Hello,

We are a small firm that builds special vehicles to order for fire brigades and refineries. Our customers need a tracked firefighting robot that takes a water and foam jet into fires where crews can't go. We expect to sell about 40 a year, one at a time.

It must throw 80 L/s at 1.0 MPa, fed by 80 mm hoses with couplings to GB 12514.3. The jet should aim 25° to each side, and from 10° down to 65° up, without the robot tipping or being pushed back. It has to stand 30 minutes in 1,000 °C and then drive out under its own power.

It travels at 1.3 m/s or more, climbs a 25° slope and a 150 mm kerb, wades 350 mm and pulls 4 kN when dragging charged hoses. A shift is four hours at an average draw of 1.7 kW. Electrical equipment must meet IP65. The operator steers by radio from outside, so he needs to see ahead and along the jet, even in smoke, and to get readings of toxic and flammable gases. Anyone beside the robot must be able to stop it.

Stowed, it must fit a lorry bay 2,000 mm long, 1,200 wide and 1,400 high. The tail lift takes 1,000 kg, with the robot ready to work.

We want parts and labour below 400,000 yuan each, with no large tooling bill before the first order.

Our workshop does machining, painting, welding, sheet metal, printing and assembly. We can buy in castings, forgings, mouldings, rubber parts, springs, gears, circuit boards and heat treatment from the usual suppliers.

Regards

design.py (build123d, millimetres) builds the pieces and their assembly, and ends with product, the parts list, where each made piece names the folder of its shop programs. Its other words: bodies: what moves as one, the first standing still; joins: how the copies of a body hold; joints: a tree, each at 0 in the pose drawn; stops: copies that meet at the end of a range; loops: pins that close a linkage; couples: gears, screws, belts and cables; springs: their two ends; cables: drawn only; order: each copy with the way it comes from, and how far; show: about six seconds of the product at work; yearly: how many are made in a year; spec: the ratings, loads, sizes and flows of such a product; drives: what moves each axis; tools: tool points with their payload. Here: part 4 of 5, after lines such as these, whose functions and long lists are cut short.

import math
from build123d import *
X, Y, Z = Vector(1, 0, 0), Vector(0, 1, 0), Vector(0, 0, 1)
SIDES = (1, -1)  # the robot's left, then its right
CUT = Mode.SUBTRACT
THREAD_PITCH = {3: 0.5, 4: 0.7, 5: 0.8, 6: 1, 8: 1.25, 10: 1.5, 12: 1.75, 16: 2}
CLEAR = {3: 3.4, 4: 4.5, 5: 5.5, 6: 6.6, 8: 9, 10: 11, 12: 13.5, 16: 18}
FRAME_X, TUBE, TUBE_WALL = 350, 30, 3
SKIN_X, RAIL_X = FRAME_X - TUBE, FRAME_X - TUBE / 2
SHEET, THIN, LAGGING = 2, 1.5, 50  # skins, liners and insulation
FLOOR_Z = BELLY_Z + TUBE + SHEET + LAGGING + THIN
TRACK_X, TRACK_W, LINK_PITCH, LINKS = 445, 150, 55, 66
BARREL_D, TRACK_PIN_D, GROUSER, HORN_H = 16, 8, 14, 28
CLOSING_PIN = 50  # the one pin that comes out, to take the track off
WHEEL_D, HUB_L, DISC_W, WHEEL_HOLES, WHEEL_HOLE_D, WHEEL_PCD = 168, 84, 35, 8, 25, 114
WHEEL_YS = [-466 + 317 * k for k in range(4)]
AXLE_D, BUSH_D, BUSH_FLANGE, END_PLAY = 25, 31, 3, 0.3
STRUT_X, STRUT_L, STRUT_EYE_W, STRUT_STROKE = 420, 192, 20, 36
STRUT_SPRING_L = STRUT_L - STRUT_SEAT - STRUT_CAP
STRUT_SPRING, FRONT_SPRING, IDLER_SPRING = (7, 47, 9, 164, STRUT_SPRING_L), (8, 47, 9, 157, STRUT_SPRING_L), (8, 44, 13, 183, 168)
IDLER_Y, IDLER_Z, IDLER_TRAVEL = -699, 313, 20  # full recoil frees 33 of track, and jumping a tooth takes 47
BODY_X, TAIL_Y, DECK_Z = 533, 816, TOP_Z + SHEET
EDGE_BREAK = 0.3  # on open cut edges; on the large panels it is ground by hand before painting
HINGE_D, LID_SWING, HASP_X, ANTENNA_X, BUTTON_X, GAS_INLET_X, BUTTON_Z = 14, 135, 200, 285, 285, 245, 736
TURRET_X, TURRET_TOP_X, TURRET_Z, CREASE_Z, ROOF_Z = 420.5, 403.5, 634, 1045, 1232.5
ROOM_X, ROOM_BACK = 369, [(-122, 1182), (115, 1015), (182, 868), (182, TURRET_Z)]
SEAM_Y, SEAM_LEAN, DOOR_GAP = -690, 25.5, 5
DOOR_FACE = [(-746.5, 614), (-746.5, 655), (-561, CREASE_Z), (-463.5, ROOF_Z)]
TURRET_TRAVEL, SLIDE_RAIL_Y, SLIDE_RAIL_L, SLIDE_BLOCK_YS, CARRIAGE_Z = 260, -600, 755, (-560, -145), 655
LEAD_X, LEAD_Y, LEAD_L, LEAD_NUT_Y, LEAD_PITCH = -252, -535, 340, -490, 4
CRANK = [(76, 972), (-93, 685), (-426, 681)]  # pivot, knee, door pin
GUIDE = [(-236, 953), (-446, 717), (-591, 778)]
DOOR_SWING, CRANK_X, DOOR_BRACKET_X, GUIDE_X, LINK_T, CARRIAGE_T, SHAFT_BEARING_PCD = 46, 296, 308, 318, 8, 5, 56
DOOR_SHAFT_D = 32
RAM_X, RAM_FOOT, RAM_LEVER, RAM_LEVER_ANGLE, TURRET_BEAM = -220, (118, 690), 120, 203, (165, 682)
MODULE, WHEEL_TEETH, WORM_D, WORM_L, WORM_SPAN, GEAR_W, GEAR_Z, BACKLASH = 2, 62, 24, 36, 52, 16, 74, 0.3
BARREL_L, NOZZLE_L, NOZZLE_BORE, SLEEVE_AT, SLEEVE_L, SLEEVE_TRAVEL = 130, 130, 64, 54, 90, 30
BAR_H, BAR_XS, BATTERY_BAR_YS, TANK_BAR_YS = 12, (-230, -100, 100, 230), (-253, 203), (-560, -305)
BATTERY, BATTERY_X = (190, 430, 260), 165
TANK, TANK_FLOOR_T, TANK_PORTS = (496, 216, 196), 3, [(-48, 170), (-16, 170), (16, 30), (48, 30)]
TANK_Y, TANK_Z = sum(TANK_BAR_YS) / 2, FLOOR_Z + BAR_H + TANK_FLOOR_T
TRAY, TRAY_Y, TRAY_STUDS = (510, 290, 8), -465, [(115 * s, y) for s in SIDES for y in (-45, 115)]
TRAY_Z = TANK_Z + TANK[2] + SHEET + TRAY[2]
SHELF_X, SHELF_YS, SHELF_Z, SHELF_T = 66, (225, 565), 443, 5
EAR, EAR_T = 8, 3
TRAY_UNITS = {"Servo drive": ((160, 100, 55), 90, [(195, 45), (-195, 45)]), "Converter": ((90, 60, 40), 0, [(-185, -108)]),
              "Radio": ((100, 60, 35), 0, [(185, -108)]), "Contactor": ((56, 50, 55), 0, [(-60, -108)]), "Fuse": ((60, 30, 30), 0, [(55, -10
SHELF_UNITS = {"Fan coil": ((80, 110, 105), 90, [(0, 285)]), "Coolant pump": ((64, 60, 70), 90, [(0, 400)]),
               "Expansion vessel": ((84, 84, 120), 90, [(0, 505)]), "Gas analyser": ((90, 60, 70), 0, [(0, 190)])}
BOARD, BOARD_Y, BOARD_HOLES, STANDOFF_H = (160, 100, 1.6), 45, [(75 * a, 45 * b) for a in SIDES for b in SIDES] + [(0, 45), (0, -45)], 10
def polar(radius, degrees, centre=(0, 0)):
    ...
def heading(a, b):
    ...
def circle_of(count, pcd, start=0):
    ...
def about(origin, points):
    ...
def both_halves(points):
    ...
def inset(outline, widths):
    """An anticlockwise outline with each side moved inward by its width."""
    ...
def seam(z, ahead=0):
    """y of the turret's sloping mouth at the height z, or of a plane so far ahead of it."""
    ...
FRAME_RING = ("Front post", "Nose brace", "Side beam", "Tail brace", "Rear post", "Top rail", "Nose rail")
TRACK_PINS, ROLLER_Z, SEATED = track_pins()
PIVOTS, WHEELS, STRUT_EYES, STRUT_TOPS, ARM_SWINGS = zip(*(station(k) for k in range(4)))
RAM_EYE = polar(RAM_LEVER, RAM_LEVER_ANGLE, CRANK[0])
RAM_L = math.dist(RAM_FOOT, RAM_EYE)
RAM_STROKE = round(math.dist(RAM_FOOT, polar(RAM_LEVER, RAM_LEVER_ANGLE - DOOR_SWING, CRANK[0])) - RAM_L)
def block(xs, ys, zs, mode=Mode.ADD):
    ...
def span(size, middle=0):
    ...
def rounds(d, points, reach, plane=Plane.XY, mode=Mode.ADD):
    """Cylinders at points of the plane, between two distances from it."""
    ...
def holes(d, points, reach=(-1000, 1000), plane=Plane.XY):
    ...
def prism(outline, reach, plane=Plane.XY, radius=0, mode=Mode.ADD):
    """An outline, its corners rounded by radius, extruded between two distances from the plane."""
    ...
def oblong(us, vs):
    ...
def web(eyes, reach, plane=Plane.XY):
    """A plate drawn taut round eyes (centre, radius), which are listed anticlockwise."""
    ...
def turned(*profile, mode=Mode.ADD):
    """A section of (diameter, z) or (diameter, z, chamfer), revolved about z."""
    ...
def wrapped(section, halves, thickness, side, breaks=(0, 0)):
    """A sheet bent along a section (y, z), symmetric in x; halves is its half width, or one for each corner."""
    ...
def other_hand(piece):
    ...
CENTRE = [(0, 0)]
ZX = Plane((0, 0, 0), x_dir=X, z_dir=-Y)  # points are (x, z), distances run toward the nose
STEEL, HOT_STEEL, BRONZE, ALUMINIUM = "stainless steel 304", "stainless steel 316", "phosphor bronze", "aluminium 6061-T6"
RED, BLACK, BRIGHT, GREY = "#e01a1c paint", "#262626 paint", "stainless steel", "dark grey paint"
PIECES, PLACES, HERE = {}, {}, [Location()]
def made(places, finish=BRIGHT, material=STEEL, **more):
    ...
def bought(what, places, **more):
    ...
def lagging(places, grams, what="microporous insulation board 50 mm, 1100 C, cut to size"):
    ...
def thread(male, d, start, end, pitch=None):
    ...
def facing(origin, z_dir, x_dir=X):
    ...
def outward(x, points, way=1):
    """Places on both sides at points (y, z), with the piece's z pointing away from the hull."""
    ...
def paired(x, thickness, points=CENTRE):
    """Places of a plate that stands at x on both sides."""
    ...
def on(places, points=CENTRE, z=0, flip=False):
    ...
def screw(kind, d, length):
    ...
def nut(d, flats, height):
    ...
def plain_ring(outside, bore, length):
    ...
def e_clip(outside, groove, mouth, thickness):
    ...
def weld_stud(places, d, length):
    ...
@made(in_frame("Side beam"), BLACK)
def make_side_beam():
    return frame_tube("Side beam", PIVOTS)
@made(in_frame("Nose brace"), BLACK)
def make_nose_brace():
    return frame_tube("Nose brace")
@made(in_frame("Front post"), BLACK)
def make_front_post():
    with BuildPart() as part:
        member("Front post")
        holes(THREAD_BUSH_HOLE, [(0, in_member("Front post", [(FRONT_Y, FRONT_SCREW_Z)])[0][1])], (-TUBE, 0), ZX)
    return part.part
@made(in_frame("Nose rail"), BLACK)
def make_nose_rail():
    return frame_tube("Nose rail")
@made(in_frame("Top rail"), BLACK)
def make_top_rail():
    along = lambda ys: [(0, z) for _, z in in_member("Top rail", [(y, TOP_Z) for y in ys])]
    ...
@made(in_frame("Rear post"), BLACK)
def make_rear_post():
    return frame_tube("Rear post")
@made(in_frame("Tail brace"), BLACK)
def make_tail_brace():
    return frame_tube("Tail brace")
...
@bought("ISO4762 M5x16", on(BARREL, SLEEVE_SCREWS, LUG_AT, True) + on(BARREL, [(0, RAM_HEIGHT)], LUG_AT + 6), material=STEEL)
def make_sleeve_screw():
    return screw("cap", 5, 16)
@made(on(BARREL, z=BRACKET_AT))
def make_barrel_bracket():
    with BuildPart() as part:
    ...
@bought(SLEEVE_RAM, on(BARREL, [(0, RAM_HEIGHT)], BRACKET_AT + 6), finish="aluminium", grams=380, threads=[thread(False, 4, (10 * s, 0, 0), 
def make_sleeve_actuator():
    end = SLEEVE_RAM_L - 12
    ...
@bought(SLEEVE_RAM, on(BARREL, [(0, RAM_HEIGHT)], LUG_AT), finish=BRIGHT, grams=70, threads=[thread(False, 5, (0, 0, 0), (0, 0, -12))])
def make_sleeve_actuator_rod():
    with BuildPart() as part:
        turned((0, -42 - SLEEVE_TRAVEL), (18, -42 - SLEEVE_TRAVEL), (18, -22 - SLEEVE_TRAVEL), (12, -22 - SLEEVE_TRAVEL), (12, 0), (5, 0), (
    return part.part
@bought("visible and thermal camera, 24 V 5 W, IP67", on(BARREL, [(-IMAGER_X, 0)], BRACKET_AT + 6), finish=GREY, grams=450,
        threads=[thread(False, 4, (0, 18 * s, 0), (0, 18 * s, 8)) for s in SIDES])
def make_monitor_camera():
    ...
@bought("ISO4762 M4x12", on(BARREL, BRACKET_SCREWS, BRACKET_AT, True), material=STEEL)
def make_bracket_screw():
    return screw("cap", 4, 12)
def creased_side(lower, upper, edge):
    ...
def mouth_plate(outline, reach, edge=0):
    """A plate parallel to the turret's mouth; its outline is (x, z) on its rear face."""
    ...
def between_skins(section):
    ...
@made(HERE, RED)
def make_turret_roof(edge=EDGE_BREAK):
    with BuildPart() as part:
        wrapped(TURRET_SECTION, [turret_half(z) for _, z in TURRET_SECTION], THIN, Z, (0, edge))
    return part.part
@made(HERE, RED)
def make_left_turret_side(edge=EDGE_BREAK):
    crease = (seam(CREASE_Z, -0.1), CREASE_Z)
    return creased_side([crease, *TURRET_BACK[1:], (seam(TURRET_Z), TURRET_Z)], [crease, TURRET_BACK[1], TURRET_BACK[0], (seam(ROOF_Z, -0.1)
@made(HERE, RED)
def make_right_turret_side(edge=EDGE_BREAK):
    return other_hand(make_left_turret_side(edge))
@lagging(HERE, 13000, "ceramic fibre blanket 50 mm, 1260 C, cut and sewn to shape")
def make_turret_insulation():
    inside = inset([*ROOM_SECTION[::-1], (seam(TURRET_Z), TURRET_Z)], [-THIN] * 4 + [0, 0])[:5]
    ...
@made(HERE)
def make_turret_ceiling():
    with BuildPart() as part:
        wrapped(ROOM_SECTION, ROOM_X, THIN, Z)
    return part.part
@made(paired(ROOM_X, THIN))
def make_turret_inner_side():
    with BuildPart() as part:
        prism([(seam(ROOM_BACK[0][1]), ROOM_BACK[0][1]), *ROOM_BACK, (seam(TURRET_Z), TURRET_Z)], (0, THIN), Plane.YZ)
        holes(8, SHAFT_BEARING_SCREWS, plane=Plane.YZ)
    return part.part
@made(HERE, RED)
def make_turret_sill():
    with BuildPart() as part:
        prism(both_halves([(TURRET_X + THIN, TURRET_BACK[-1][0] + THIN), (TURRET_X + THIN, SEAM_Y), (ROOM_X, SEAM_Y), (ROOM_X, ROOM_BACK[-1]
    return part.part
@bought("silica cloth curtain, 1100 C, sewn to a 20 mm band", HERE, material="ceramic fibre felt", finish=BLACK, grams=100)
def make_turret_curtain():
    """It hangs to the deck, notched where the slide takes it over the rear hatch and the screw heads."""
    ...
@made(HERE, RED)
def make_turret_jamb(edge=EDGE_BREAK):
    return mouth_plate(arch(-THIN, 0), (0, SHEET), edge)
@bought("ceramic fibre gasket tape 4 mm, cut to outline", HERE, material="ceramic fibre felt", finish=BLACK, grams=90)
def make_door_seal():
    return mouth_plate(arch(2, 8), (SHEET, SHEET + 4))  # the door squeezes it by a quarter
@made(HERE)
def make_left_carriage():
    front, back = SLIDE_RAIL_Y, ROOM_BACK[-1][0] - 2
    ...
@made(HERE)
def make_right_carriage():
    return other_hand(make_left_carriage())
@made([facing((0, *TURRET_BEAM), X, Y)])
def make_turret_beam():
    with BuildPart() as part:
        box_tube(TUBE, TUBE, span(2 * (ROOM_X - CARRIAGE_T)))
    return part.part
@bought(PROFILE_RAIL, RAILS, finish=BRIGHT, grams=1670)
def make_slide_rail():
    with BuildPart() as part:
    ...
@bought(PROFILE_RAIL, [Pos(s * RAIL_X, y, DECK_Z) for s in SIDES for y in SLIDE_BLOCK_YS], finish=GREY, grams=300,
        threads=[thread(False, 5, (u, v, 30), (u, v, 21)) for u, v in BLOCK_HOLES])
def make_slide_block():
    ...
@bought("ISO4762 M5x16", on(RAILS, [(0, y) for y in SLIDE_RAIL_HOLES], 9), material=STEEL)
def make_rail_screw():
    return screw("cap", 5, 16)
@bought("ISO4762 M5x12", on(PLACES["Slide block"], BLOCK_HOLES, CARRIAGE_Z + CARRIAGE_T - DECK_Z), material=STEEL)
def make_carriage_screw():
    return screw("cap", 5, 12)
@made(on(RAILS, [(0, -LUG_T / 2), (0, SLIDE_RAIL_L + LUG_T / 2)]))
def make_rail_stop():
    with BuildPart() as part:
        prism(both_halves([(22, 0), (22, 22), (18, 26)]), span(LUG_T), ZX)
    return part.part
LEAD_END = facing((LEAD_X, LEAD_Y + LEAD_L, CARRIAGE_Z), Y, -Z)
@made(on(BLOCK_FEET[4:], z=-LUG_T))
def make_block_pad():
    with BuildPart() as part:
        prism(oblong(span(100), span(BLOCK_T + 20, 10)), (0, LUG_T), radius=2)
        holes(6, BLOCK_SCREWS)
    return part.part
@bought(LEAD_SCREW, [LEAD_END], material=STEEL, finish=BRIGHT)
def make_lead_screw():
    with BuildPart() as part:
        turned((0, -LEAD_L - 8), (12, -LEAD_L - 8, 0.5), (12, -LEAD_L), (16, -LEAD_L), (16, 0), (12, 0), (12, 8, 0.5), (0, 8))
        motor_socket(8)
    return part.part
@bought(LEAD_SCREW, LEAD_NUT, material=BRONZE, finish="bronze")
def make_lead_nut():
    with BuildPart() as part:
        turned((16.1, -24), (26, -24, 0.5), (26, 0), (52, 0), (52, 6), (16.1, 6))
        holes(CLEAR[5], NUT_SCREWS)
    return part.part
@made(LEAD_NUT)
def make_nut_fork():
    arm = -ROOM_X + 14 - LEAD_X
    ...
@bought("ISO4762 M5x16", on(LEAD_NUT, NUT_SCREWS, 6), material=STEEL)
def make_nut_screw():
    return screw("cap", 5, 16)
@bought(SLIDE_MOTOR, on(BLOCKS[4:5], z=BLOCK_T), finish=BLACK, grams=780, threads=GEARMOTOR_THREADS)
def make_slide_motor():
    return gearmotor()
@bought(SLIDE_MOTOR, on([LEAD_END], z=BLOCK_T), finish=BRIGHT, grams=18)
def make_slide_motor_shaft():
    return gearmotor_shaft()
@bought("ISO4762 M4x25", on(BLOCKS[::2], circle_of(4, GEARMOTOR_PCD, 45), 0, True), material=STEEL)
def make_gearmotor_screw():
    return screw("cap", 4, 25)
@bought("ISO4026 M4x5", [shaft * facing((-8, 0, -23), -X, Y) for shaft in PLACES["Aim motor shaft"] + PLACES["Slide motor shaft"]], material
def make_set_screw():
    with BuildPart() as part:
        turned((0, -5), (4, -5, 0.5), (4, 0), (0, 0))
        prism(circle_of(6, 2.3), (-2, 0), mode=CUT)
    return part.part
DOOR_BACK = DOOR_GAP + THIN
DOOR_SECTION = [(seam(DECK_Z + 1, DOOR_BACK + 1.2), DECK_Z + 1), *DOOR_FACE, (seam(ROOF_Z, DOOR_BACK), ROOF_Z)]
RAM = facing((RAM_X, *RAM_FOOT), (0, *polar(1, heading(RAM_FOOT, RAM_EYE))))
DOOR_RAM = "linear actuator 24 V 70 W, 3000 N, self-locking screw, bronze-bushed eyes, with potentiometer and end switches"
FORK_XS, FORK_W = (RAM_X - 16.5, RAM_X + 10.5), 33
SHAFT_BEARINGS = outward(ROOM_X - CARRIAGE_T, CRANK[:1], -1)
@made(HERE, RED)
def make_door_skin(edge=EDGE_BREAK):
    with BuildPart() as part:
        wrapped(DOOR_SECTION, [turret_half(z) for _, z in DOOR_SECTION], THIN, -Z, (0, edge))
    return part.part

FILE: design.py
@made(HERE, RED)
def make_left_door_side(edge=EDGE_BREAK):
    crease = (seam(CREASE_Z, DOOR_BACK), CREASE_Z)
    return creased_side([(seam(DECK_Z + 1, DOOR_BACK), DECK_Z + 1.3), *DOOR_FACE[:3], crease], [crease, *DOOR_SECTION[3:]], edge)


@made(HERE, RED)
def make_right_door_side(edge=EDGE_BREAK):
    return other_hand(make_left_door_side(edge))


@lagging(HERE, 5000, "ceramic fibre blanket 50 mm, 1260 C, cut to size")
def make_door_insulation():
    with BuildPart() as part:
        between_skins(DOOR_SECTION)
    return part.part


@made(HERE, RED)
def make_door_back(edge=EDGE_BREAK):
    return mouth_plate(both_halves([(TURRET_TOP_X + 1, ROOF_Z), (TURRET_X + 1, CREASE_Z), (TURRET_X + 1, DECK_Z)]), (DOOR_GAP, DOOR_BACK), edge)


@made(paired(DOOR_BRACKET_X, 6))
def make_door_bracket():
    foot = [(seam(z, DOOR_GAP), z) for z in (835, 664)]
    with BuildPart() as part:
        prism([*foot, polar(17, -90, CRANK[2]), polar(17, 65, CRANK[2]), (-535, 752)], (0, 6), Plane.YZ)
        rounds(36, CRANK[2:], (0, 6), Plane.YZ)
        holes(16, [CRANK[2], GUIDE[2]], plane=Plane.YZ)
        holes(50, [(-580, 708)], plane=Plane.YZ)
    return part.part


def bent_arm(points, radii, pivot_hole):
    eyes = list(zip(about(points[0], points), radii))
    with BuildPart() as part:
        web(eyes[:2], (0, LINK_T), Plane.YZ)
        web(eyes[1:], (0, LINK_T), Plane.YZ)
        holes(pivot_hole, CENTRE, plane=Plane.YZ)
        holes(20, [eyes[2][0]], plane=Plane.YZ)
    return part.part


@made(paired(CRANK_X, LINK_T, CRANK[:1]))
def make_door_crank():
    return bent_arm(CRANK, (30, 20, 17), DOOR_SHAFT_D + 0.3)


@made(paired(GUIDE_X, LINK_T, GUIDE[:1]))
def make_door_guide_arm():
    return bent_arm(GUIDE, (18, 20, 17), 20)


@made(outward(CRANK_X + LINK_T, CRANK[2:]) + outward(GUIDE_X, GUIDE[2:], -1) + outward(GUIDE_X + LINK_T, GUIDE[:1]), "bronze", BRONZE)
def make_arm_bush():
    with BuildPart() as part:
        turned((16, -LINK_T), (20.06, -LINK_T, 0.5), (20.06, 0), (26, 0), (26, 3.7), (16, 3.7, 0.5))
    return part.part


def pin_end(grip, d=15.9):
    """The section of a 16 mm pin with the groove for its E-clip."""
    return (d, 0), (d, grip), (12, grip), (12, grip + 1.5), (d, grip + 1.5), (d, grip + 4, 0.8), (0, grip + 4)


def clevis_pin(*sizes):
    with BuildPart() as part:
        turned((0, -2.5), (22, -2.5, 0.5), (22, 0), *pin_end(*sizes))
    return part.part


DOOR_PIN_GRIP, STUB_GRIP = DOOR_BRACKET_X + 6 - CRANK_X + END_PLAY, LINK_T + 4 + END_PLAY


@made(outward(DOOR_BRACKET_X + 6, CRANK[2:], -1) + outward(DOOR_BRACKET_X, GUIDE[2:]))
def make_door_pin():
    return clevis_pin(DOOR_PIN_GRIP)


@made([facing((FORK_XS[0], *point), X, Y) for point in (RAM_FOOT, RAM_EYE)])
def make_actuator_pin():
    return clevis_pin(FORK_W + END_PLAY, 15.75)


@made(outward(GUIDE_X + LINK_T + 4, GUIDE[:1], -1))
def make_guide_stub():
    collar = GUIDE_X + LINK_T + 4 - ROOM_X + CARRIAGE_T
    with BuildPart() as part:
        turned((0, collar - 4.5), (20, collar - 4.5, 0.5), (20, collar), (28, collar), (28, 0), *pin_end(STUB_GRIP))
    return part.part

@bought("DIN6799 12", on(PLACES["Door pin"], z=DOOR_PIN_GRIP) + on(PLACES["Guide stub"], z=STUB_GRIP) + on(PLACES["Actuator pin"], z=FORK_W + END_PLAY),
        material="stainless spring steel 301")
def make_pin_clip():
    return e_clip(23, 12, 10.4, 1.3)


@made([facing((CARRIAGE_T + 4 - ROOM_X, *CRANK[0]), X, Y)])
def make_door_shaft():
    return plain_ring(DOOR_SHAFT_D, 0, 2 * (ROOM_X - CARRIAGE_T - 4))


@made(outward(CRANK_X + LINK_T, CRANK[:1]))
def make_crank_hub():
    return plain_ring(42.4, DOOR_SHAFT_D + 0.4, 29.5)


@made(SHAFT_BEARINGS, "bronze", BRONZE)
def make_door_shaft_bearing():
    with BuildPart() as part:
        turned((DOOR_SHAFT_D + 0.15, 0, 0.5), (70, 0, 0.5), (70, 7, 0.5), (44, 7), (44, 30, 0.5), (DOOR_SHAFT_D + 0.15, 30, 0.5))
        holes(CLEAR[5], circle_of(3, SHAFT_BEARING_PCD))
    return part.part


@bought("ISO4762 M5x12", on(SHAFT_BEARINGS, circle_of(3, SHAFT_BEARING_PCD), 7), material=STEEL)
def make_shaft_bearing_screw():
    return screw("cap", 5, 12)


@made([Pos(x, *CRANK[0]) * Rot(RAM_LEVER_ANGLE, 0, 0) for x in FORK_XS])
def make_door_lever():
    with BuildPart() as part:
        web([((0, 0), 30), ((RAM_LEVER, 0), 16)], (0, 6), Plane.YZ)
        holes(DOOR_SHAFT_D + 0.3, CENTRE, plane=Plane.YZ)
        holes(16, [(RAM_LEVER, 0)], plane=Plane.YZ)
    return part.part


@made([Pos(x, *RAM_FOOT) for x in FORK_XS])
def make_actuator_lug():
    (y, z), = about(RAM_FOOT, [TURRET_BEAM])
    with BuildPart() as part:
        rounds(32, CENTRE, (0, 6), Plane.YZ)
        prism([(0, -15.5), (y - TUBE / 2, z - TUBE / 2), (y - TUBE / 2, z + TUBE / 2), (0, 15.5)], (0, 6), Plane.YZ)
        holes(16, CENTRE, plane=Plane.YZ)
    return part.part


@bought(DOOR_RAM, [RAM], finish="aluminium", grams=2300)
def make_door_actuator():
    end = RAM_L - 40
    with BuildPart() as part:
        web([((0, 0), 15), ((0, 30), 15)], span(20), Plane.YZ)
        prism(oblong((-24, 76), span(48)), (30, 66), radius=20)
        rounds(44, [(52, 0)], (66, 170))
        turned((0, 66), (40, 66), (40, end, 2), (22.1, end), (22.1, end - 15), (30.1, end - 15), (30.1, end - 55 - RAM_STROKE), (0, end - 55 - RAM_STROKE))
        holes(16, CENTRE, plane=Plane.YZ)
    return part.part


@bought(DOOR_RAM, on([RAM], z=RAM_L), finish=BRIGHT, grams=500)
def make_door_actuator_rod():
    with BuildPart() as part:
        turned((0, -95 - RAM_STROKE), (30, -95 - RAM_STROKE), (30, -55 - RAM_STROKE), (22, -55 - RAM_STROKE), (22, -36), (0, -36))
        web([((0, 0), 15), ((0, -30), 9)], span(20), Plane.YZ)
        holes(16, CENTRE, plane=Plane.YZ)
    return part.part


# ---------------------------------------------------------------- supply, cooling and control

BARS = [Pos(0, y, FLOOR_Z) for y in BATTERY_BAR_YS + TANK_BAR_YS]
TANK_PLACE, TRAY_PLACE = [Pos(0, TANK_Y, TANK_Z)], [Pos(0, TRAY_Y, TRAY_Z)]
TANK_SECTION = both_halves([(TANK[0] / 2, 0), (TANK[0] / 2, TANK[2])])
BOARD_PLACE = on(TRAY_PLACE, [(0, BOARD_Y)])


@made(BARS)
def make_floor_bar():
    with BuildPart() as part:
        block(span(500), span(40), (0, BAR_H))
        holes(8, [(x, 0) for x in BAR_XS])
    return part.part


@bought("lithium iron phosphate battery pack 51.2 V 70 Ah, with BMS protection and thermistors",
        [Pos(s * BATTERY_X, sum(BATTERY_BAR_YS) / 2, FLOOR_Z + BAR_H) for s in SIDES], finish="#27466e paint", grams=34000)
def make_battery():
    ears = BATTERY_BAR_YS[1] - BATTERY_BAR_YS[0]
    with BuildPart() as part:
        prism(oblong(span(BATTERY[0]), span(BATTERY[1])), (0, BATTERY[2]), radius=8)
        prism(oblong(span(BATTERY[0] - 20), span(ears + 22)), (0, EAR_T), radius=4)
        rounds(16, [(30 * s, 30 - BATTERY[1] / 2) for s in SIDES], (BATTERY[2], BATTERY[2] + 14))
        holes(CLEAR[8], [(x - BATTERY_X, s * ears / 2) for x in BAR_XS[2:] for s in SIDES])
    return part.part


@bought("ISO4762 M8x12", on(BARS, [(x, 0) for x in BAR_XS], BAR_H + EAR_T), material=STEEL)
def make_floor_screw():
    return screw("cap", 8, 12)


@made(on(TANK_PLACE, z=-TANK_FLOOR_T))
def make_tank_floor():
    with BuildPart() as part:
        prism(oblong(span(TANK[0] + 20), span(TANK_BAR_YS[1] - TANK_BAR_YS[0] + 28)), (0, TANK_FLOOR_T), radius=5)
        holes(10, [(x, y - TANK_Y) for x in BAR_XS for y in TANK_BAR_YS])
    return part.part


@made([TANK_PLACE[0] * Rot(0, 0, 90)])
def make_tank_shell():
    """The cold store holds 20 L of chilled water and glycol, whose 21 kg come on top of the dry mass."""
    with BuildPart() as part:
        wrapped(TANK_SECTION, TANK[1] / 2, SHEET, Y)
    return part.part


def tank_wall(ports):
    with BuildPart() as part:
        prism(both_halves([(TANK[0] / 2 + 1, 0), (TANK[0] / 2 + 1, TANK[2] + 1)]), (0, SHEET), ZX)
        if ports:
            holes(7, ports, plane=ZX)
    return part.part


@made(on(TANK_PLACE, [(0, -TANK[1] / 2)]))
def make_tank_front():
    return tank_wall([])


@made(on(TANK_PLACE, [(0, TANK[1] / 2 + SHEET)]))
def make_tank_back():
    return tank_wall(TANK_PORTS)


@made([TANK_PLACE[0] * facing((x, TANK[1] / 2 + SHEET, z), Y) for x, z in TANK_PORTS])
def make_hose_tail():
    with BuildPart() as part:
        turned((7, 0), (14, 0), (14, 3), (10, 3), (10, 18), (11, 18), (11, 24, 1), (7, 24))
    return part.part


def unit_places(name):
    base, (_, turn, points) = (TRAY_PLACE, TRAY_UNITS[name]) if name in TRAY_UNITS else ([Pos(0, 0, SHELF_Z)], SHELF_UNITS[name])
    return [place * Rot(0, 0, turn) for place in on(base, points)]


def ear_holes(units):
    return [polar(size[0] / 2 + EAR, turn + end, point) for size, turn, points in units.values() for point in points for end in (0, 180)]


def unit_case(name, drum=False):
    """A bought unit's case on a base with two ears, and its keyed socket."""
    (length, width, height), _, _ = (TRAY_UNITS | SHELF_UNITS)[name]
    prism(oblong(span(length + 4 * EAR - 2), span(min(width, 40))), (0, EAR_T), radius=3)
    if drum:
        turned((0, 0), (width, 0), (width, height, 5), (0, height))
    else:
        prism(oblong(span(length), span(width)), (0, height), radius=4)
        block(span(length / 2), span(14), (height, height + 8))
    holes(CLEAR[5], circle_of(2, length + 2 * EAR))


def unit(name, drum=False):
    with BuildPart() as part:
        unit_case(name, drum)
    return part.part


@made(on(TRAY_PLACE, z=-TRAY[2]), "aluminium", ALUMINIUM)
def make_electronics_tray():
    """It lies on the cold store and serves as the cold plate."""
    with BuildPart() as part:
        prism(oblong(span(TRAY[0]), span(TRAY[1])), (0, TRAY[2]), radius=8)
        holes(7, TRAY_STUDS)
        holes(5, ear_holes(TRAY_UNITS))
        holes(3, [(x, y + BOARD_Y) for x, y in BOARD_HOLES])
    return part.part


@weld_stud(on(TRAY_PLACE, TRAY_STUDS, -TRAY[2]), 6, 16)
def make_tray_stud():
    return plain_ring(6, 0, 16)


@bought("ISO4032 M6", on(TRAY_PLACE, TRAY_STUDS), material=STEEL)
def make_tray_nut():
    return nut(6, 10, 5.2)


@bought("servo drive 48 V, 100 A rated, 150 A peak, CAN, with brake output", unit_places("Servo drive"), finish=GREY, grams=1400)
def make_servo_drive():
    return unit("Servo drive")


@bought("DC-DC converter 48 V to 24 V, 400 W", unit_places("Converter"), finish="aluminium", grams=450)
def make_converter():
    return unit("Converter")


@bought("radio and video link, 24 V 15 W, with Ethernet switch", unit_places("Radio"), finish=BLACK, grams=350)
def make_radio():
    return unit("Radio")


@bought("DC contactor 60 V 300 A, coil 24 V, with precharge", unit_places("Contactor"), finish="black plastic", grams=450)
def make_contactor():
    return unit("Contactor", drum=True)


@bought("two-way fuse block 80 V with fuses of 250 and 50 A", unit_places("Fuse"), finish="black plastic", grams=120)
def make_fuse():
    return unit("Fuse")


@made(HERE)
def make_cooler_shelf():
    with BuildPart() as part:
        prism(oblong(span(2 * SHELF_X + 2), (SHELF_YS[0] - 70, SHELF_YS[1])), (SHELF_Z - SHELF_T, SHELF_Z), radius=3)
        holes(5, ear_holes(SHELF_UNITS))
    return part.part


@made(paired(SHELF_X - 3, 3))
def make_shelf_leg():
    outline = oblong(SHELF_YS, (FLOOR_Z, SHELF_Z - SHELF_T))
    with BuildPart() as part:
        prism(outline, (0, 3), Plane.YZ)
        prism(inset(outline, 30), span(10), Plane.YZ, 15, CUT)
    return part.part


@bought("fan coil, 24 V 6 W fan on a liquid heat exchanger", unit_places("Fan coil"), finish=BLACK, grams=900)
def make_fan_coil():
    length, _, height = SHELF_UNITS["Fan coil"][0]
    with BuildPart() as part:
        unit_case("Fan coil")
        holes(20, [polar(30, 60 * k, (0, height / 2)) for k in range(6)], span(length), Plane.YZ)
    return part.part


@bought("coolant pump 24 V 20 W, 8 L/min", unit_places("Coolant pump"), finish="black plastic", grams=600)
def make_coolant_pump():
    return unit("Coolant pump", drum=True)


@bought("expansion vessel 0.6 L", unit_places("Expansion vessel"), finish="white plastic", grams=350)
def make_expansion_vessel():
    return unit("Expansion vessel", drum=True)


@bought("gas analyser for CO, CH4, H2S and H2 with sample cooler, 24 V 8 W", unit_places("Gas analyser"), finish=GREY, grams=700)
def make_gas_analyser():
    return unit("Gas analyser")


@bought("ISO4762 M5x10", on(TRAY_PLACE, ear_holes(TRAY_UNITS), EAR_T) + on(HERE, ear_holes(SHELF_UNITS), SHELF_Z + EAR_T), material=STEEL)
def make_unit_screw():
    return screw("cap", 5, 10)


@bought("hexagon spacer M3 x 10, male and female", on(BOARD_PLACE, BOARD_HOLES), material=STEEL, finish=BRIGHT,
        threads=[thread(True, 3, (0, 0, 0), (0, 0, -6)), thread(False, 3, (0, 0, STANDOFF_H), (0, 0, STANDOFF_H - 7))])
def make_board_spacer():
    with BuildPart() as part:
        prism(circle_of(6, 6.3), (0, STANDOFF_H))
        rounds(3, CENTRE, (-6, 0))
        holes(3, CENTRE, (STANDOFF_H - 7, STANDOFF_H))
    return part.part


@made(on(BOARD_PLACE, z=STANDOFF_H), "green plastic", "FR4")
def make_control_board():
    with BuildPart() as part:
        block(span(BOARD[0]), span(BOARD[1]), (0, BOARD[2]))
        holes(3.2, BOARD_HOLES)
    return part.part


@bought("ISO4762 M3x6", on(BOARD_PLACE, BOARD_HOLES, STANDOFF_H + BOARD[2]), material=STEEL)
def make_board_screw():
    return screw("cap", 3, 6)


# ---------------------------------------------------------------- bodies and joints

def every(*names):
    return [f"{name}-{k + 1}" for name in names for k in range(len(PLACES[name]))]


def share(k, n, *names):
    """The k-th of n equal shares of each piece's copies."""
    return [copy for name in names for copy in every(name)[k * len(PLACES[name]) // n:(k + 1) * len(PLACES[name]) // n]]


def one(name, k=0):
    return f"{name}-{k + 1}"


def place_of(copy):
    name, _, number = copy.rpartition("-")
    return PLACES[name][int(number) - 1]


def axis_of(place, way=1):
    return [round(way * v, 4) + 0 for v in place.z_axis.direction]


def arm_pieces(k):
    """Plate, cheek and spring of swing arm k of eight."""
    side, at = divmod(k, 4)
    if at == 0:
        return one("Front arm", side), one("Short cheek", side), one("Front spring", side)
    return one("Rear arm", side) if at == 3 else one("Middle arm", 2 * side + at - 1), one("Long cheek", 3 * side + at - 1), one("Strut spring", 3 * side + at - 1)


BODIES, JOINTS, LOOPS, STOPS, SPRINGS, COUPLES, MOTOR_DRIVES = {"hull": ["Side beam-1"]}, [], [], [], [], [], []


def joint(name, kind, carrier, place, members, **more):
    BODIES[name] = members
    JOINTS.append({"name": name, "type": kind, "on": carrier, "moves": name, "at": list(place.position), "axis": axis_of(place), **more})


def across(x, point):
    return facing((x, *point), X, Y)


def pinned(first, second, x, point):
    LOOPS.append({"between": [first, second], "at": [x, *point], "axis": [1, 0, 0]})


def sprung(copy, first, second, length):
    SPRINGS.append({"copy": copy, "from": [first, list(place_of(copy).position)], "to": [second, list((place_of(copy) * Pos(0, 0, length)).position)]})


def link_under(side, point):
    gaps = [math.dist(point, a) + math.dist(point, b) for a, b in zip(TRACK_PINS, [*TRACK_PINS[1:], TRACK_PINS[0]])]
    return one("Track link", side * LINKS + gaps.index(min(gaps)))


def bend(pins, k):
    return (heading(pins[k], pins[(k + 1) % LINKS]) - heading(pins[k - 1], pins[k]) + 180) % 360 - 180


def towards_seat(k):
    """Each link hangs on its neighbour toward the one that sits in the sprocket; the closing pin joins the two ends in the top run."""
    return -1 if SEATED < k < CLOSING_PIN else 1


def hinge_pin(k):
    return (k + (towards_seat(k) > 0)) % LINKS


LOOSE_LINKS, LINK_BEND = (38, 60), (-35, 62)  # two links take whatever bend closes the track, so their range is left open
HANDS, REDUCTION, TOP_SPEED, PULL, WATER_BAR, JET_REACTION = ("left", "right"), 33, 545, 4000, 10, 3600
for side, (hand, s) in enumerate(zip(HANDS, SIDES)):
    joint(f"{hand} sprocket", "hinge", "hull", across(s * FRAME_X, SPROCKET[0]), share(
        side, 2, "Drive shaft", "Reducer key", "Sprocket key", "Drive bearing inner ring", "Shaft circlip", "Shaft insulation", "Reducer output", "Sprocket hub", "Sprocket flange",
        "Sprocket drum", "Sprocket ring", "Sprocket cover", "Inner ring screw", "Outer ring screw", "Shaft end plate", "Shaft end screw"))
    joint(f"{hand} motor rotor", "hinge", "hull", MOTORS[side], share(side, 2, "Track motor shaft", "Reducer input"))
    COUPLES.append({"follows": f"{hand} motor rotor", "drive": f"{hand} sprocket", "ratio": s * REDUCTION, "between": share(side, 2, "Reducer input", "Reducer output"), "unit": True})
    MOTOR_DRIVES.append({"joint": f"{hand} sprocket", "by": share(side, 2, "Track motor", "Track motor shaft"), "rated": 403, "peak": 500, "speed": TOP_SPEED, "brake": True})
    for at in range(4):
        k, hub = 4 * side + at, 5 * side + at
        arm, head, rod = f"{hand} arm {at + 1}", f"{hand} strut {at + 1}", f"{hand} strut rod {at + 1}"
        collar = [one("Bump collar", side)] * (at == 0)
        joint(arm, "hinge", "hull", across(s * STRUT_X, PIVOTS[at]), [*arm_pieces(k)[:2], *share(k, 8, "Pivot tube", "Wheel axle", "Strut boss", "Strut bolt"),
              *share(12 + k, 20, "Bush"), *share(hub, 10, "Hub cap", "Hub cap screw")], range=sorted([0, round(ARM_SWINGS[at], 2)]))
        joint(f"{hand} wheel {at + 1}", "hinge", arm, across(s * TRACK_X, WHEELS[at]), share(hub, 10, "Wheel hub", "Wheel disc") + share(hub, 20, "Bush"))
        joint(head, "hinge", "hull", across(s * STRUT_X, STRUT_TOPS[at]), share(k, 8, "Strut head", "Strut sleeve", "Head eye bush") + [arm_pieces(k)[2]])
        joint(rod, "slide", head, STRUT_FEET[k], share(k, 8, "Strut rod", "Strut cup", "Rod eye bush") + collar)
        pinned(rod, arm, s * STRUT_X, STRUT_EYES[at])
        sprung(arm_pieces(k)[2], rod, head, STRUT_SPRING_L)
        # On level ground an arm stops on the track; over a hollow it droops up to 40 more, until the track's tension holds it
        STOPS += [{"joint": arm, "at": round(ARM_SWINGS[at], 2), "between": [*(collar or [one("Strut rod", k)]), one("Strut head", k)]},
                  {"joint": arm, "at": 0, "between": [one("Wheel disc", 2 * hub), link_under(side, (WHEEL_YS[at], GROUSER))]}]
    joint(f"{hand} idler slide", "slide", "hull", IDLER_LINES[side], share(side, 2, "Idler block", "Idler axle", "Spring cup", "Idler spring")
          + share(5 * side + 4, 10, "Hub cap", "Hub cap screw"), range=[0, IDLER_TRAVEL])
    joint(f"{hand} idler", "hinge", f"{hand} idler slide", across(s * TRACK_X, IDLER[0]), share(5 * side + 4, 10, "Wheel hub", "Wheel disc") + share(5 * side + 4, 20, "Bush"))
    # The tension screw also moves the idler up to 16 forward as the track wears; that setting is no joint here
    sprung(one("Idler spring", side), f"{hand} idler slide", "hull", IDLER_SPRING[4])
    STOPS += [{"joint": f"{hand} idler slide", "at": IDLER_TRAVEL, "between": share(side, 2, "Spring cup", "Spring guide")},
              {"joint": f"{hand} idler slide", "at": 0, "between": [one("Wheel disc", 10 * side + 8), link_under(side, (IDLER_Y - WHEEL_D / 2, IDLER_Z))]}]
    joint(f"{hand} roller", "hinge", "hull", across(s * TRACK_X, ROLLER[0]), [one("Return roller", side), *share(10 + side, 20, "Bush")])
    for k in (*range(SEATED, CLOSING_PIN), *(k % LINKS for k in range(SEATED - 1, CLOSING_PIN - LINKS - 1, -1))):
        link = share(side * LINKS + k, 2 * LINKS, "Track link", "Track pad", "Pad screw")
        link += share(side, 2, "Closing pin", "Closing clip") if k == CLOSING_PIN else [one("Track pin", PINNED_LINKS.index(side * LINKS + k))]
        free = {"range": sorted(round(towards_seat(k) * (bend(TRACK_PINS, hinge_pin(k)) - end), 1) for end in LINK_BEND), "limp": True}
        if k == SEATED:
            joint(f"{hand} link {k + 1}", "hinge", "hull", across(s * TRACK_X, SPROCKET[0]), link, range=[-20, 120], limp=True)
        else:
            joint(f"{hand} link {k + 1}", "hinge", f"{hand} link {(k + towards_seat(k)) % LINKS + 1}", across(s * TRACK_X, TRACK_PINS[hinge_pin(k)]), link,
                  **({} if k in LOOSE_LINKS else free))
    pinned(f"{hand} link {CLOSING_PIN}", f"{hand} link {CLOSING_PIN + 1}", s * TRACK_X, TRACK_PINS[CLOSING_PIN])

TURRET_SKINS = every("Turret roof", "Left turret side", "Right turret side")
DOOR_SKINS = every("Door skin", "Left door side", "Right door side")
OPEN = {"door lift": RAM_STROKE, "turret": TURRET_TRAVEL}
joint("turret", "slide", "hull", facing((RAIL_X, SLIDE_BLOCK_YS[1], CARRIAGE_Z), Y), TURRET_SKINS + every(
    "Turret insulation", "Turret ceiling", "Turret inner side", "Turret sill", "Turret curtain", "Turret jamb", "Door seal", "Left carriage", "Right carriage", "Turret beam", "Slide block",
    "Carriage screw", "Lead nut", "Nut fork", "Nut screw", "Guide stub", "Door shaft bearing", "Shaft bearing screw", "Actuator lug") + ["Actuator pin-1"]
    + every("Pin clip")[4:7], range=[0, TURRET_TRAVEL], after={"door lift": RAM_STROKE})
joint("turret screw", "hinge", "hull", LEAD_END, every("Lead screw", "Slide motor shaft") + share(2, 3, "Block bearing inner ring", "Set screw"))
joint("door crank", "hinge", "turret", across(0, CRANK[0]), every("Door shaft", "Door crank", "Crank hub", "Door lever") + share(0, 3, "Arm bush") + ["Actuator pin-2", "Pin clip-8"])
joint("door", "hinge", "door crank", across(CRANK_X, CRANK[2]), DOOR_SKINS + every("Door insulation", "Door back", "Door bracket", "Door pin") + share(0, 2, "Pin clip"))
for side, (hand, s) in enumerate(zip(HANDS, SIDES)):
    joint(f"{hand} guide arm", "hinge", "turret", across(s * GUIDE_X, GUIDE[0]), [one("Door guide arm", side), one("Arm bush", 2 + side), one("Arm bush", 4 + side)])
    pinned(f"{hand} guide arm", "door", s * GUIDE_X, GUIDE[2])
joint("door actuator", "hinge", "turret", across(RAM_X, RAM_FOOT), every("Door actuator"))
joint("door lift", "slide", "door actuator", RAM, every("Door actuator rod"), range=[0, RAM_STROKE])
pinned("door lift", "door crank", RAM_X, RAM_EYE)
SWIVEL_TURNING = ("Swivel spigot", "Swivel seal", "Swivel bearing inner ring", "Swivel circlip", "Worm wheel", "Worm wheel screw")
joint("slew", "hinge", "hull", SWIVELS[0], share(0, 2, *SWIVEL_TURNING) + every("Elbow")[:3] + every("Spool", "Sprinkler nipple", "Sprinkler valve", "Sprinkler head")
      + share(1, 2, "Swivel housing", "Swivel bearing outer ring", "Swivel plate", "Swivel screw", "Aim motor")
      + share(1, 3, "Bearing block", "Block bearing outer ring", "Block screw", "Gearmotor screw"), range=[-30, 30], after=OPEN)
joint("pitch", "hinge", "slew", SWIVELS[1], share(1, 2, *SWIVEL_TURNING) + ["Elbow-4"] + every(
    "Barrel", "Nozzle body", "Sleeve seal", "Baffle", "Baffle stem", "Baffle vane", "Barrel bracket", "Sleeve actuator", "Monitor camera", "Bracket screw"), range=[-15, 75], after=OPEN)
joint("nozzle", "slide", "pitch", NOZZLE[0], every("Nozzle sleeve", "Sleeve lug", "Sleeve screw", "Sleeve actuator rod"), range=[0, SLEEVE_TRAVEL], after=OPEN)
for k, (axis, carrier) in enumerate((("slew", "hull"), ("pitch", "slew"))):
    joint(f"{axis} worm", "hinge", carrier, WORMS[k], share(k, 2, "Worm", "Aim motor shaft") + share(k, 3, "Block bearing inner ring", "Set screw"))
    COUPLES.append({"follows": f"{axis} worm", "drive": axis, "ratio": WHEEL_TEETH * SIDES[k], "between": share(k, 2, "Worm", "Worm wheel")})
    MOTOR_DRIVES.append({"joint": axis, "by": share(k, 2, "Aim motor", "Aim motor shaft"), "rated": 105, "peak": 120, "speed": 11, "brake": False})
joint("lid nut", "screw", "hull", PLACES["Lid wing nut"][0], every("Lid wing nut"), pitch=THREAD_PITCH[8], range=[0, 3960], comes_out=True)
joint("service lid", "hinge", "hull", facing(HINGE_AT, -Y), every("Service lid", "Lid insulation", "Lid hinge leaf", "Lid hasp"),
      range=[0, LID_SWING], after={"lid nut": 3960}, holds_by="hand")
CAPS_FREE = {"holder nut": 11520}  # 11 turns, and then lifted clear
joint("holder nut", "screw", "hull", PLACES["Holder wing nut"][0], every("Holder wing nut"), pitch=THREAD_PITCH[8], range=[0, CAPS_FREE["holder nut"]], comes_out=True)
joint("hose caps", "slide", "hull", REAR_FACE[0], every("Cap holder", "Hose cap", "Hose cap liner"), range=[0, 30], after=CAPS_FREE, comes_out=True)
for side, hand in enumerate(HANDS):
    joint(f"{hand} shackle", "hinge", "hull", SHACKLES[side], share(side, 2, "Shackle", "Shackle pin"), slack=True)
COUPLES.append({"follows": "turret screw", "drive": "turret", "ratio": -360 / LEAD_PITCH, "between": every("Lead screw", "Lead nut"), "unit": True})
STOPS += [{"joint": "turret", "at": at, "between": [one("Slide block", k), one("Rail stop", k)]} for k, at in enumerate((0, TURRET_TRAVEL))]
STOPS += [{"joint": name, "at": at, "between": every(*pair)} for name, end, pair in (
    ("door lift", RAM_STROKE, ("Door actuator rod", "Door actuator")), ("nozzle", SLEEVE_TRAVEL, ("Sleeve actuator rod", "Sleeve actuator"))) for at in (0, end)]
STOPS += [{"joint": "service lid", "at": at, "between": every("Service lid", stop)} for at, stop in ((0, "Service box"), (LID_SWING, "Lid stop"))]
# The 3.6 A limit of the board's bridges sets the peaks of slew, pitch, turret and door.
MOTOR_DRIVES += [{"joint": "turret", "by": every("Slide motor", "Slide motor shaft"), "rated": 550, "peak": 620, "speed": 33, "brake": False},
                 {"joint": "door lift", "by": every("Door actuator", "Door actuator rod"), "rated": 3000, "peak": 3600, "speed": 10, "brake": False},
                 {"joint": "nozzle", "by": every("Sleeve actuator", "Sleeve actuator rod"), "rated": 400, "peak": 600, "speed": 8, "brake": False}]


# ---------------------------------------------------------------- joins; all welds are TIG

def joined(how, first, second):
    """Copies or pieces joined in their order; the shorter list is spread evenly over the longer."""
    a, b = (every(side) if isinstance(side, str) else side for side in (first, second))
    count = max(len(a), len(b))
    return [[a[k * len(a) // count], b[k * len(b) // count], how] for k in range(count)]


ARM_PLATES, ARM_CHEEKS, _ = map(list, zip(*map(arm_pieces, range(8))))
CARRIAGES, SHOULDERS = every("Left carriage", "Right carriage"), every("Left shoulder cover", "Right shoulder cover")
NOSES, BOX_ENDS, REFLECTORS = every("Left nose fairing", "Right nose fairing"), every("Left box end", "Right box end"), every("Left reflector", "Right reflector")
TANK_WALLS = every("Tank front", "Tank back")
HATCH_FRAMES, HATCH_SEALS, HATCH_COVERS, HATCH_PLUGS = (every(f"Front hatch {name}", f"Rear hatch {name}") for name in ("frame", "seal", "cover", "insulation"))
BUSHED = ["End member-1"] * 5 + every("Front post") + ["Top rail-1"] * 3 + ["Top rail-2"] * 3 + ["End member-2"] * 5 + ["Tail deck-1"] * 4
WATERWAY = [["Main pipe-1", "Main elbow-1", "Riser-1", "Riser flange-1", "Bridge-1"], ["Monitor flange-1", "Swivel housing-1"],
            ["Swivel spigot-1", "Elbow-1", "Spool-1", "Elbow-2", "Elbow-3", "Swivel housing-2"], ["Swivel spigot-2", "Elbow-4", "Barrel-1", "Nozzle body-1"]]
# Each piece lists its own paint, but a weldment is painted as a whole after welding
WELDED = [*zip(FRAME_RING, [*FRAME_RING[1:], FRAME_RING[0]]), ("Middle rail", "Front post"), ("Middle rail", "Drive plate"), ("Diagonal", "Side beam"), ("Diagonal", "Middle rail"),
          *((name, rail) for name in ("Roller post", "Upper diagonal") for rail in ("Middle rail", "Top rail")), ("Drive plate", "Side beam"), ("Drive plate", "Top rail"),
          *((members, [one(name, k)]) for k in range(2) for members, name in (
              (every("Cross member")[:4], "Side beam"), (["Cross member-5", "End member-1"], "Front post"), (["End member-2"], "Rear post"))),
          ("Cover thread bush", BUSHED), ("Rail thread bush", "Top rail"), (HATCH_FRAMES, "Deck"), ("Hose cap", "Cap holder"), ("Shaft tunnel", "Hull side"),
          ("Shaft tunnel", "Drive plate"), ("Outrigger", "Nose rail"), ("Lifting eye", "Outrigger"), ("Tow ring", ["Cross member-4"]), ("Ballast", every("Cross member")[:2]), ("Pivot axle", "Side beam"),
          ("Strut pin", "Middle rail"), ("Roller axle", "Roller post"), ("Idler bracket", "Nose brace"), ("Idler lug", "Idler bracket"), ("Idler rod", every("Idler lug")[::2]),
          ("Hull side", "Hull bottom"), ("Hull side", "Top rail"), ("Liner side", "Liner bottom"), ("Port tube", "Liner bottom"), ("Port tube", "Hull bottom"),
          ("Radar duct", "Radar flange"), ("Radar duct", "Hull bottom"), ("Radar flange", "Liner bottom"),
          ("Floor bar", "Liner bottom"), ("Shelf leg", "Liner bottom"), ("Shelf leg", "Cooler shelf"), ("Main pipe", "Hull bottom"), ("Main pipe", "Header"), ("Header end", "Header"),
          ("Bridge", "Hull side"), ("Port box", "Hull bottom"), ("Port box end", "Port box"), ("Hose coupling", "Header"), ("Holder stud", "Port box"),
          *(([a], [b]) for run in WATERWAY for a, b in zip(run, run[1:])), ("Sprinkler nipple", "Spool"), ("Barrel bracket", "Barrel"),
          ("Baffle vane", "Baffle stem"), ("Baffle", "Baffle stem"),
          ("Baffle vane", "Nozzle body"), ("Shackle lug", ["Cross member-1"]), (NOSES, "Deck"), (NOSES[:1], NOSES[1:]),
          *(("Deck", name) for name in ("Rail stop", "Block pad")), ("Shoulder front", SHOULDERS), ("Shoulder back", SHOULDERS),
          *((piece, "Service box") for piece in (BOX_ENDS, "Service panel", "Lid hinge base", "Lid stud", "Lid stop")), ("Lid hinge leaf", "Service lid"), ("Lid hasp", "Service lid"),
          ("Track pin", [one("Track link", k) for k in PINNED_LINKS]),
          ("Wheel disc", "Wheel hub"), *((name, ARM_PLATES) for name in ("Pivot tube", "Wheel axle", "Strut boss")), ("Pivot tube", ARM_CHEEKS),
          ("Strut sleeve", "Strut head"), ("Strut cup", "Strut rod"), ("Sprocket flange", "Sprocket hub"), ("Sprocket flange", "Sprocket drum"),
          (TURRET_SKINS[1:], "Turret roof"), ("Turret inner side", "Turret ceiling"), *((a, b) for a in ("Turret sill", "Turret jamb") for b in ("Turret roof", "Turret ceiling")),
          (CARRIAGES, "Turret inner side"), (CARRIAGES, "Turret beam"), (CARRIAGES, "Guide stub"), ("Nut fork", "Right carriage"), ("Actuator lug", "Turret beam"),
          (DOOR_SKINS[1:], "Door skin"), (DOOR_SKINS, "Door back"), ("Door bracket", "Door back"),
          ("Door crank", "Door shaft"), ("Crank hub", "Door crank"), ("Door lever", "Door shaft"),
          *(("Tank shell", name) for name in ("Tank floor", TANK_WALLS, "Tray stud")), (TANK_WALLS, "Tank floor"), ("Hose tail", "Tank back")]
PRESSED = [("Bush", every("Wheel hub", "Return roller", "Pivot tube")), ("Idler axle", "Idler block"), ("Drive bearing inner ring", "Drive shaft"), ("Lip seal", "Reducer plate"),
           ("Head eye bush", "Strut head"), ("Rod eye bush", "Strut rod"), ("Torque pin", "Shaft cartridge"), ("Arm bush", every("Door crank", "Door guide arm", "Door guide arm")),
           ("Loom grommet", "Bridge"), ("Service grommet", "Deck")]
# The glue is a refractory ceramic cement
CEMENTED = [(REFLECTORS, NOSES), ("Radar window", "Front plate"), ("Door seal", "Turret jamb"), ("Turret curtain", "Turret sill"), ("Lid insulation", "Service lid"),
            ("Hose cap liner", "Hose cap"), ("Shaft insulation", "Drive shaft"), ("Port seal", "Port tube"), ("Radar seal", "Radar window"),
            (HATCH_SEALS, HATCH_FRAMES), ("Harness insulation", "Tail deck")]
LAID_IN = [(HATCH_PLUGS, every("Front top insulation", "Rear top insulation"))]
JOINS = [join for how, pairs in (("weld", WELDED), ("press", PRESSED), ("glue", CEMENTED), ("rests", LAID_IN)) for pair in pairs for join in joined(how, *pair)]


# ---------------------------------------------------------------- order of assembly

UP, DOWN, AHEAD, BEHIND, LEFT, RIGHT = [0, 0, 1], [0, 0, -1], [0, -1, 0], [0, 1, 0], [1, 0, 0], [-1, 0, 0]


def listed_copies(items):
    return [every(item) if isinstance(item, str) and item in PLACES else [item] if isinstance(item, str) else item for item in items]


def start(item):
    return [{"put": listed_copies([item])[0]}]


def put(way, travel, *items):
    """One step for each item: a piece with all its copies, one copy, or a list of copies."""
    return [{"put": item, "from": way, "travel": travel} for item in listed_copies(items)]


def by_way(way_of, travel, items):
    return [{"put": [copy for copy in item if way_of(copy) == list(way)], "from": list(way), "travel": abs(travel)}
            for item in listed_copies(items) for way in dict.fromkeys(tuple(way_of(copy)) for copy in item)]


def axial(travel, *items):
    """Each copy comes along its own z, from the other end if the travel is negative."""
    return by_way(lambda copy: axis_of(place_of(copy), math.copysign(1, travel)), travel, items)


def sideways(travel, *items):
    return by_way(lambda copy: LEFT if place_of(copy).position.X * travel > 0 else RIGHT, travel, items)


def group(name, steps, way, travel=None):
    return [{"group": name, "steps": steps}, {"put": [f"@{name}"], **({"from": way, "travel": travel} if travel else {"path": way})}]


def track_drive_steps(k, out, back):
    mine = lambda *names: share(k, 2, *names)
    bearing = lambda n: share(2 * k + n, 4, "Drive bearing inner ring", "Drive bearing outer ring")
    shaft = start(mine("Drive shaft")) + put(out, 220, mine("Shaft insulation"), bearing(1))
    cartridge = (start(mine("Shaft cartridge")) + group(f"shaft {k + 1}", shaft, out, 190) + put(back, 90, bearing(0), mine("Shaft circlip"))
                 + put(back, 150, mine("Cartridge seal"), mine("Torque pin"))
                 + put(out, 140, mine("Seal cap gasket"), mine("Shaft packing"), mine("Seal cap"), mine("Seal cap screw")))
    motor = start(mine("Reducer housing", "Reducer input", "Reducer output")) + put(AHEAD, 70, mine("Track motor", "Track motor shaft"), mine("Track motor screw"))
    return (group(f"cartridge {k + 1}", cartridge, out, 170) + axial(30, mine("Cartridge screw"))
            + group(f"reducer plate {k + 1}", start(mine("Reducer plate")) + put(back, 15, mine("Lip seal")), [[70 * back[0], 0, 0], [0, 0, 320]])
            + axial(80, mine("Reducer plate screw")) + key_step(one("Reducer key", k))
            + group(f"geared motor {k + 1}", motor, [[55 * back[0], 0, 0], [0, 0, 320]]) + axial(145, mine("Reducer screw")))


def key_step(copy):
    return put([round(v, 4) for v in place_of(copy).x_axis.direction], 20, copy)


def clip_steps(name):
    return by_way(lambda copy: [round(-v, 4) + 0 for v in place_of(copy).x_axis.direction], 25, every(name))


def bush_steps(k):
    return axial(35, share(k, 20, "Bush"))


def running_gear_steps(side, out, back):
    mine, steps = lambda *names: share(side, 2, *names), []
    for k in range(4 * side, 4 * side + 4):
        plate, cheek_plate, spring = arm_pieces(k)
        arm = start(one("Pivot tube", k)) + put(out, 80, plate, one("Wheel axle", k), one("Strut boss", k), cheek_plate) + bush_steps(12 + k)
        head = start(one("Strut head", k)) + axial(110, one("Strut sleeve", k), one("Head eye bush", k))
        strut = (start(one("Strut rod", k)) + axial(90, one("Strut cup", k), one("Rod eye bush", k), *mine("Bump collar") * (k % 4 == 0), spring)
                 + group(f"strut head {k + 1}", head, axis_of(STRUT_FEET[k]), 120))
        steps += group(f"arm {k + 1}", arm + group(f"strut {k + 1}", strut, axis_of(STRUT_FEET[k]), 50) + axial(60, one("Strut bolt", k)), out, 130)
    for k in range(5 * side, 5 * side + 5):
        steps += group(f"wheel {k + 1}", start(one("Wheel hub", k)) + axial(45, share(k, 10, "Wheel disc")) + bush_steps(k), out, 100)
    inner, outer = mine("Sprocket flange")
    drum = (start(mine("Sprocket hub")) + put(back, 20, inner) + put(out, 110, mine("Sprocket drum"), outer)
            + put(back, 25, one("Sprocket ring", 2 * side), mine("Inner ring screw")))
    return (steps + group(f"roller {side + 1}", start(mine("Return roller")) + bush_steps(10 + side), out, 100) + key_step(one("Sprocket key", side))
            + group(f"sprocket {side + 1}", drum, out, 130)
            + put(out, 40, mine("Shaft end plate"), mine("Shaft end screw"), one("Sprocket ring", 2 * side + 1), mine("Sprocket cover"), mine("Outer ring screw")))


def swivel_steps(k):
    mine = lambda *names: share(k, 2, *names)
    return (axial(-90, mine("Worm wheel")) + axial(90, mine("Worm wheel screw"))
            + axial(-90, mine("Swivel plate"), mine("Swivel bearing inner ring", "Swivel bearing outer ring"), mine("Swivel circlip"), mine("Swivel seal")))


def screw_drive_steps(k, shaft, motor, way):
    """A worm or lead screw with its bearings, blocks and motor, built aside and screwed down."""
    steps = start(shaft) + axial(20, share(k, 3, "Block bearing inner ring", "Block bearing outer ring"), share(k, 3, "Bearing block")) + axial(40, motor)
    return group(f"screw drive {k + 1}", steps + axial(28, *share(k, 3, "Gearmotor screw"), one("Set screw", k)), way, 80) + axial(50, share(k, 3, "Block screw"))


FRAME_STEPS = (start("Side beam-1") + put(UP, 40, every("Cross member")[:4]) + put(RIGHT, 40, "Side beam-2")
               + sideways(40, "Nose brace", "Front post", "Tail brace", "Rear post", "Drive plate", "Diagonal", "Middle rail", "Roller post", "Upper diagonal", "Nose rail", "Top rail")
               + put(AHEAD, 40, ["End member-1", "Cross member-5"]) + put(BEHIND, 40, "End member-2") + axial(-40, "Shaft tunnel")
               + axial(-15, every("Cover thread bush")[:-4], "Rail thread bush") + put(DOWN, 50, "Shackle lug", "Ballast")
               + sideways(40, "Pivot axle", "Strut pin", "Roller axle", "Outrigger", "Lifting eye", "Idler bracket", "Idler lug"))
HULL_STEPS = (group("hull skin", start("Hull bottom") + sideways(20, "Hull side"), UP, 480) + put(DOWN, 40, "Tow ring") + put(UP, 450, "Floor insulation", "Side insulation")
              + group("liner", start("Liner bottom") + put(UP, 40, "Floor bar") + sideways(20, "Liner side"), UP, 420) + axial(-100, "Port tube")
              + group("radar port", start("Radar flange") + put(AHEAD, 20, "Radar duct"), BEHIND, 100)
              + put(BEHIND, 760, "Main pipe") + put(UP, 400, "Main elbow", "Riser", "Shelf leg", "Cooler shelf", "Bridge insulation", "Bridge", "Riser flange")
              + group("header", start("Header") + axial(40, "Header end", "Hose coupling"), BEHIND, 60)
              + group("port box", start("Port box") + sideways(20, "Port box end") + axial(20, "Holder stud"), BEHIND, 120))
COOL_ROOM_STEPS = (group("tank", start("Tank shell") + put(AHEAD, 20, "Tank front") + put(BEHIND, 20, "Tank back") + put(DOWN, 20, "Tank floor")
                         + axial(30, "Hose tail", "Tray stud"), UP, 400)
                   + [{"put": every("Battery"), "path": [[0, 0, 5], [0, 330, 0], [0, 0, 400]]}] + axial(20, "Floor screw")
                   + track_drive_steps(0, LEFT, RIGHT) + track_drive_steps(1, RIGHT, LEFT)
                   + put(UP, 200, "Electronics tray", "Tray nut", every(*TRAY_UNITS, *SHELF_UNITS), "Unit screw", "Board spacer", "Control board", "Board screw"))
FRONT_STEPS = (axial(-100, every("Front camera", "Lamp")) + axial(15, every("Port screw")[:6], "Radar", every("Port screw")[6:], "Port seal")
               + group("front plate", start("Front plate") + put(BEHIND, 10, "Radar window", "Radar seal")
                       + axial(20, share(0, 2, "Window gasket"), "Window", share(1, 2, "Window gasket"), every("Camera bezel", "Lamp bezel"), "Bezel screw"), AHEAD, 200)
               + axial(20, "Front plate screw") + put(DOWN, 50, "Shackle") + axial(45, "Shackle pin"))
IDLER_STEPS = [step for k, out in enumerate((LEFT, RIGHT)) for step in group(
    f"idler slide {k + 1}", start(one("Idler block", k)) + axial(40, one("Idler axle", k)) + put(BEHIND, 140, *share(k, 2, "Spring cup", "Idler spring", "Spring guide")), out, 60)
    ] + axial(-350, "Idler rod") + axial(80, "Tension lock nut", "Tension screw")
# A track is pinned, welded and padded on the bench, then laid on and shut with its closing pin; the order builds it in place
TRACK_STEPS = axial(-42, "Track link") + sideways(160, "Track pin", "Closing pin") + clip_steps("Closing clip") + axial(-12, "Track pad") + axial(14, "Pad screw")
DECK_STEPS = (put(UP, 80, every("Front top insulation", "Rear top insulation"), every("Front deck seal", "Rear deck seal"))
              + group("deck", start("Deck") + put(DOWN, 20, HATCH_FRAMES) + put(AHEAD, 40, *NOSES)
                      + put(UP, 20, every("Skirt post", "Shoulder post", "Rail stop", "Block pad")) + axial(15, "Post screw")
                      + [step for s, copy in zip(SIDES, REFLECTORS) for step in put([-s * NOSE_PLANE.z_dir.X, -NOSE_PLANE.z_dir.Y, -NOSE_PLANE.z_dir.Z], 10, copy)], UP, 320)
              + put(UP, 60, "Loom grommet", "Service grommet", HATCH_SEALS, HATCH_PLUGS, HATCH_COVERS)
              + axial(20, "Deck screw", "Hatch screw") + put(UP, 40, *(share(k, 2, "Slide rail", "Slide block") for k in range(2))) + axial(25, "Rail screw"))
MONITOR_STEPS = (group("monitor base", start("Monitor flange") + put(UP, 20, "Swivel housing-1") + put(DOWN, 20, "Flange gasket"), UP, 40) + axial(60, "Flange bolt")
                 + group("monitor loop", start("Swivel spigot-1") + put(UP, 160, *WATERWAY[2][1:], "Sprinkler nipple") + swivel_steps(0), UP, 70)
                 + axial(18, *share(0, 2, "Swivel screw"))
                 + screw_drive_steps(0, "Worm-1", share(0, 2, "Aim motor", "Aim motor shaft"), RIGHT)
                 + group("barrel", start("Swivel spigot-2") + put(RIGHT, 20, "Elbow-4") + put(AHEAD, 110, "Barrel", "Barrel bracket")
                         + group("nozzle", start("Nozzle body") + group("baffle", start("Baffle") + put(BEHIND, 50, "Baffle stem", "Baffle vane"), AHEAD, 100), AHEAD, 20)
                         + swivel_steps(1), RIGHT, 70) + axial(18, *share(1, 2, "Swivel screw"))
                 + screw_drive_steps(1, "Worm-2", share(1, 2, "Aim motor", "Aim motor shaft"), UP)
                 + put(UP, 80, every("Sleeve actuator", "Sleeve actuator rod"), "Monitor camera") + axial(15, "Bracket screw")
                 + put(AHEAD, 110, "Sleeve seal", "Sleeve lug", "Nozzle sleeve") + axial(20, *every("Sleeve screw"), "Sprinkler valve", "Sprinkler head"))
DOOR_SHAFT_STEPS = start("Door shaft") + put(RIGHT, 200, *every("Door lever")[::-1]) + sideways(80, "Door crank", "Crank hub", "Door shaft bearing") + axial(15, share(0, 3, "Arm bush"))
CARRIAGE_STEPS = (start("Turret beam") + put(AHEAD, 20, "Actuator lug") + put(LEFT, 70, CARRIAGES[0]) + put(RIGHT, 70, CARRIAGES[1])
                  + put(DOWN, 40, "Nut fork") + axial(20, "Guide stub"))

# The door's brackets are welded to it on the bench, and it is pinned on with its arms raised; the order shows it shut
TURRET_STEPS = (screw_drive_steps(2, every("Lead screw", "Lead nut"), every("Slide motor", "Slide motor shaft"), UP)
                + group("turret", start("Turret roof") + put(LEFT, 30, "Left turret side") + put(RIGHT, 30, "Right turret side") + put(DOWN, 620, "Turret insulation")
                        + group("turret lining", start("Turret ceiling") + sideways(20, "Turret inner side") + group("carriage", CARRIAGE_STEPS, DOWN, 400), DOWN, 600)
                        + put(DOWN, 20, "Turret sill", "Turret curtain") + put(AHEAD, 20, "Turret jamb", "Door seal")
                        + [step for k, way in enumerate((RIGHT, LEFT)) for step in group(
                            f"guide arm {k + 1}", start(one("Door guide arm", k)) + axial(15, [one("Arm bush", 2 + k), one("Arm bush", 4 + k)]), way, 18)]
                        + group("door shaft", DOOR_SHAFT_STEPS, [[0, -100, 0], [0, 0, 80], [0, -650, 0]])
                        + [{"put": [copy], "path": [[14 * v for v in axis_of(place_of(copy))], [0, 0, 30 if place_of(copy).position.Z > CRANK[0][1] + 1 else -100], [0, -800, 0]]}
                           for copy in every("Shaft bearing screw")]
                        + put([0, *polar(1, heading(RAM_FOOT, RAM_EYE) + 80)], 80, every("Door actuator", "Door actuator rod")) + axial(-42, "Actuator pin"), UP, 400)
                + axial(15, "Carriage screw") + axial(17, "Nut screw")
                + put(AHEAD, 300, "Door bracket") + axial(-25, "Door pin") + clip_steps("Pin clip")
                + group("door", start("Door skin") + put(LEFT, 900, "Door insulation") + put(LEFT, 30, "Left door side") + put(RIGHT, 30, "Right door side")
                        + put(BEHIND, 80, "Door back"), AHEAD, 400))
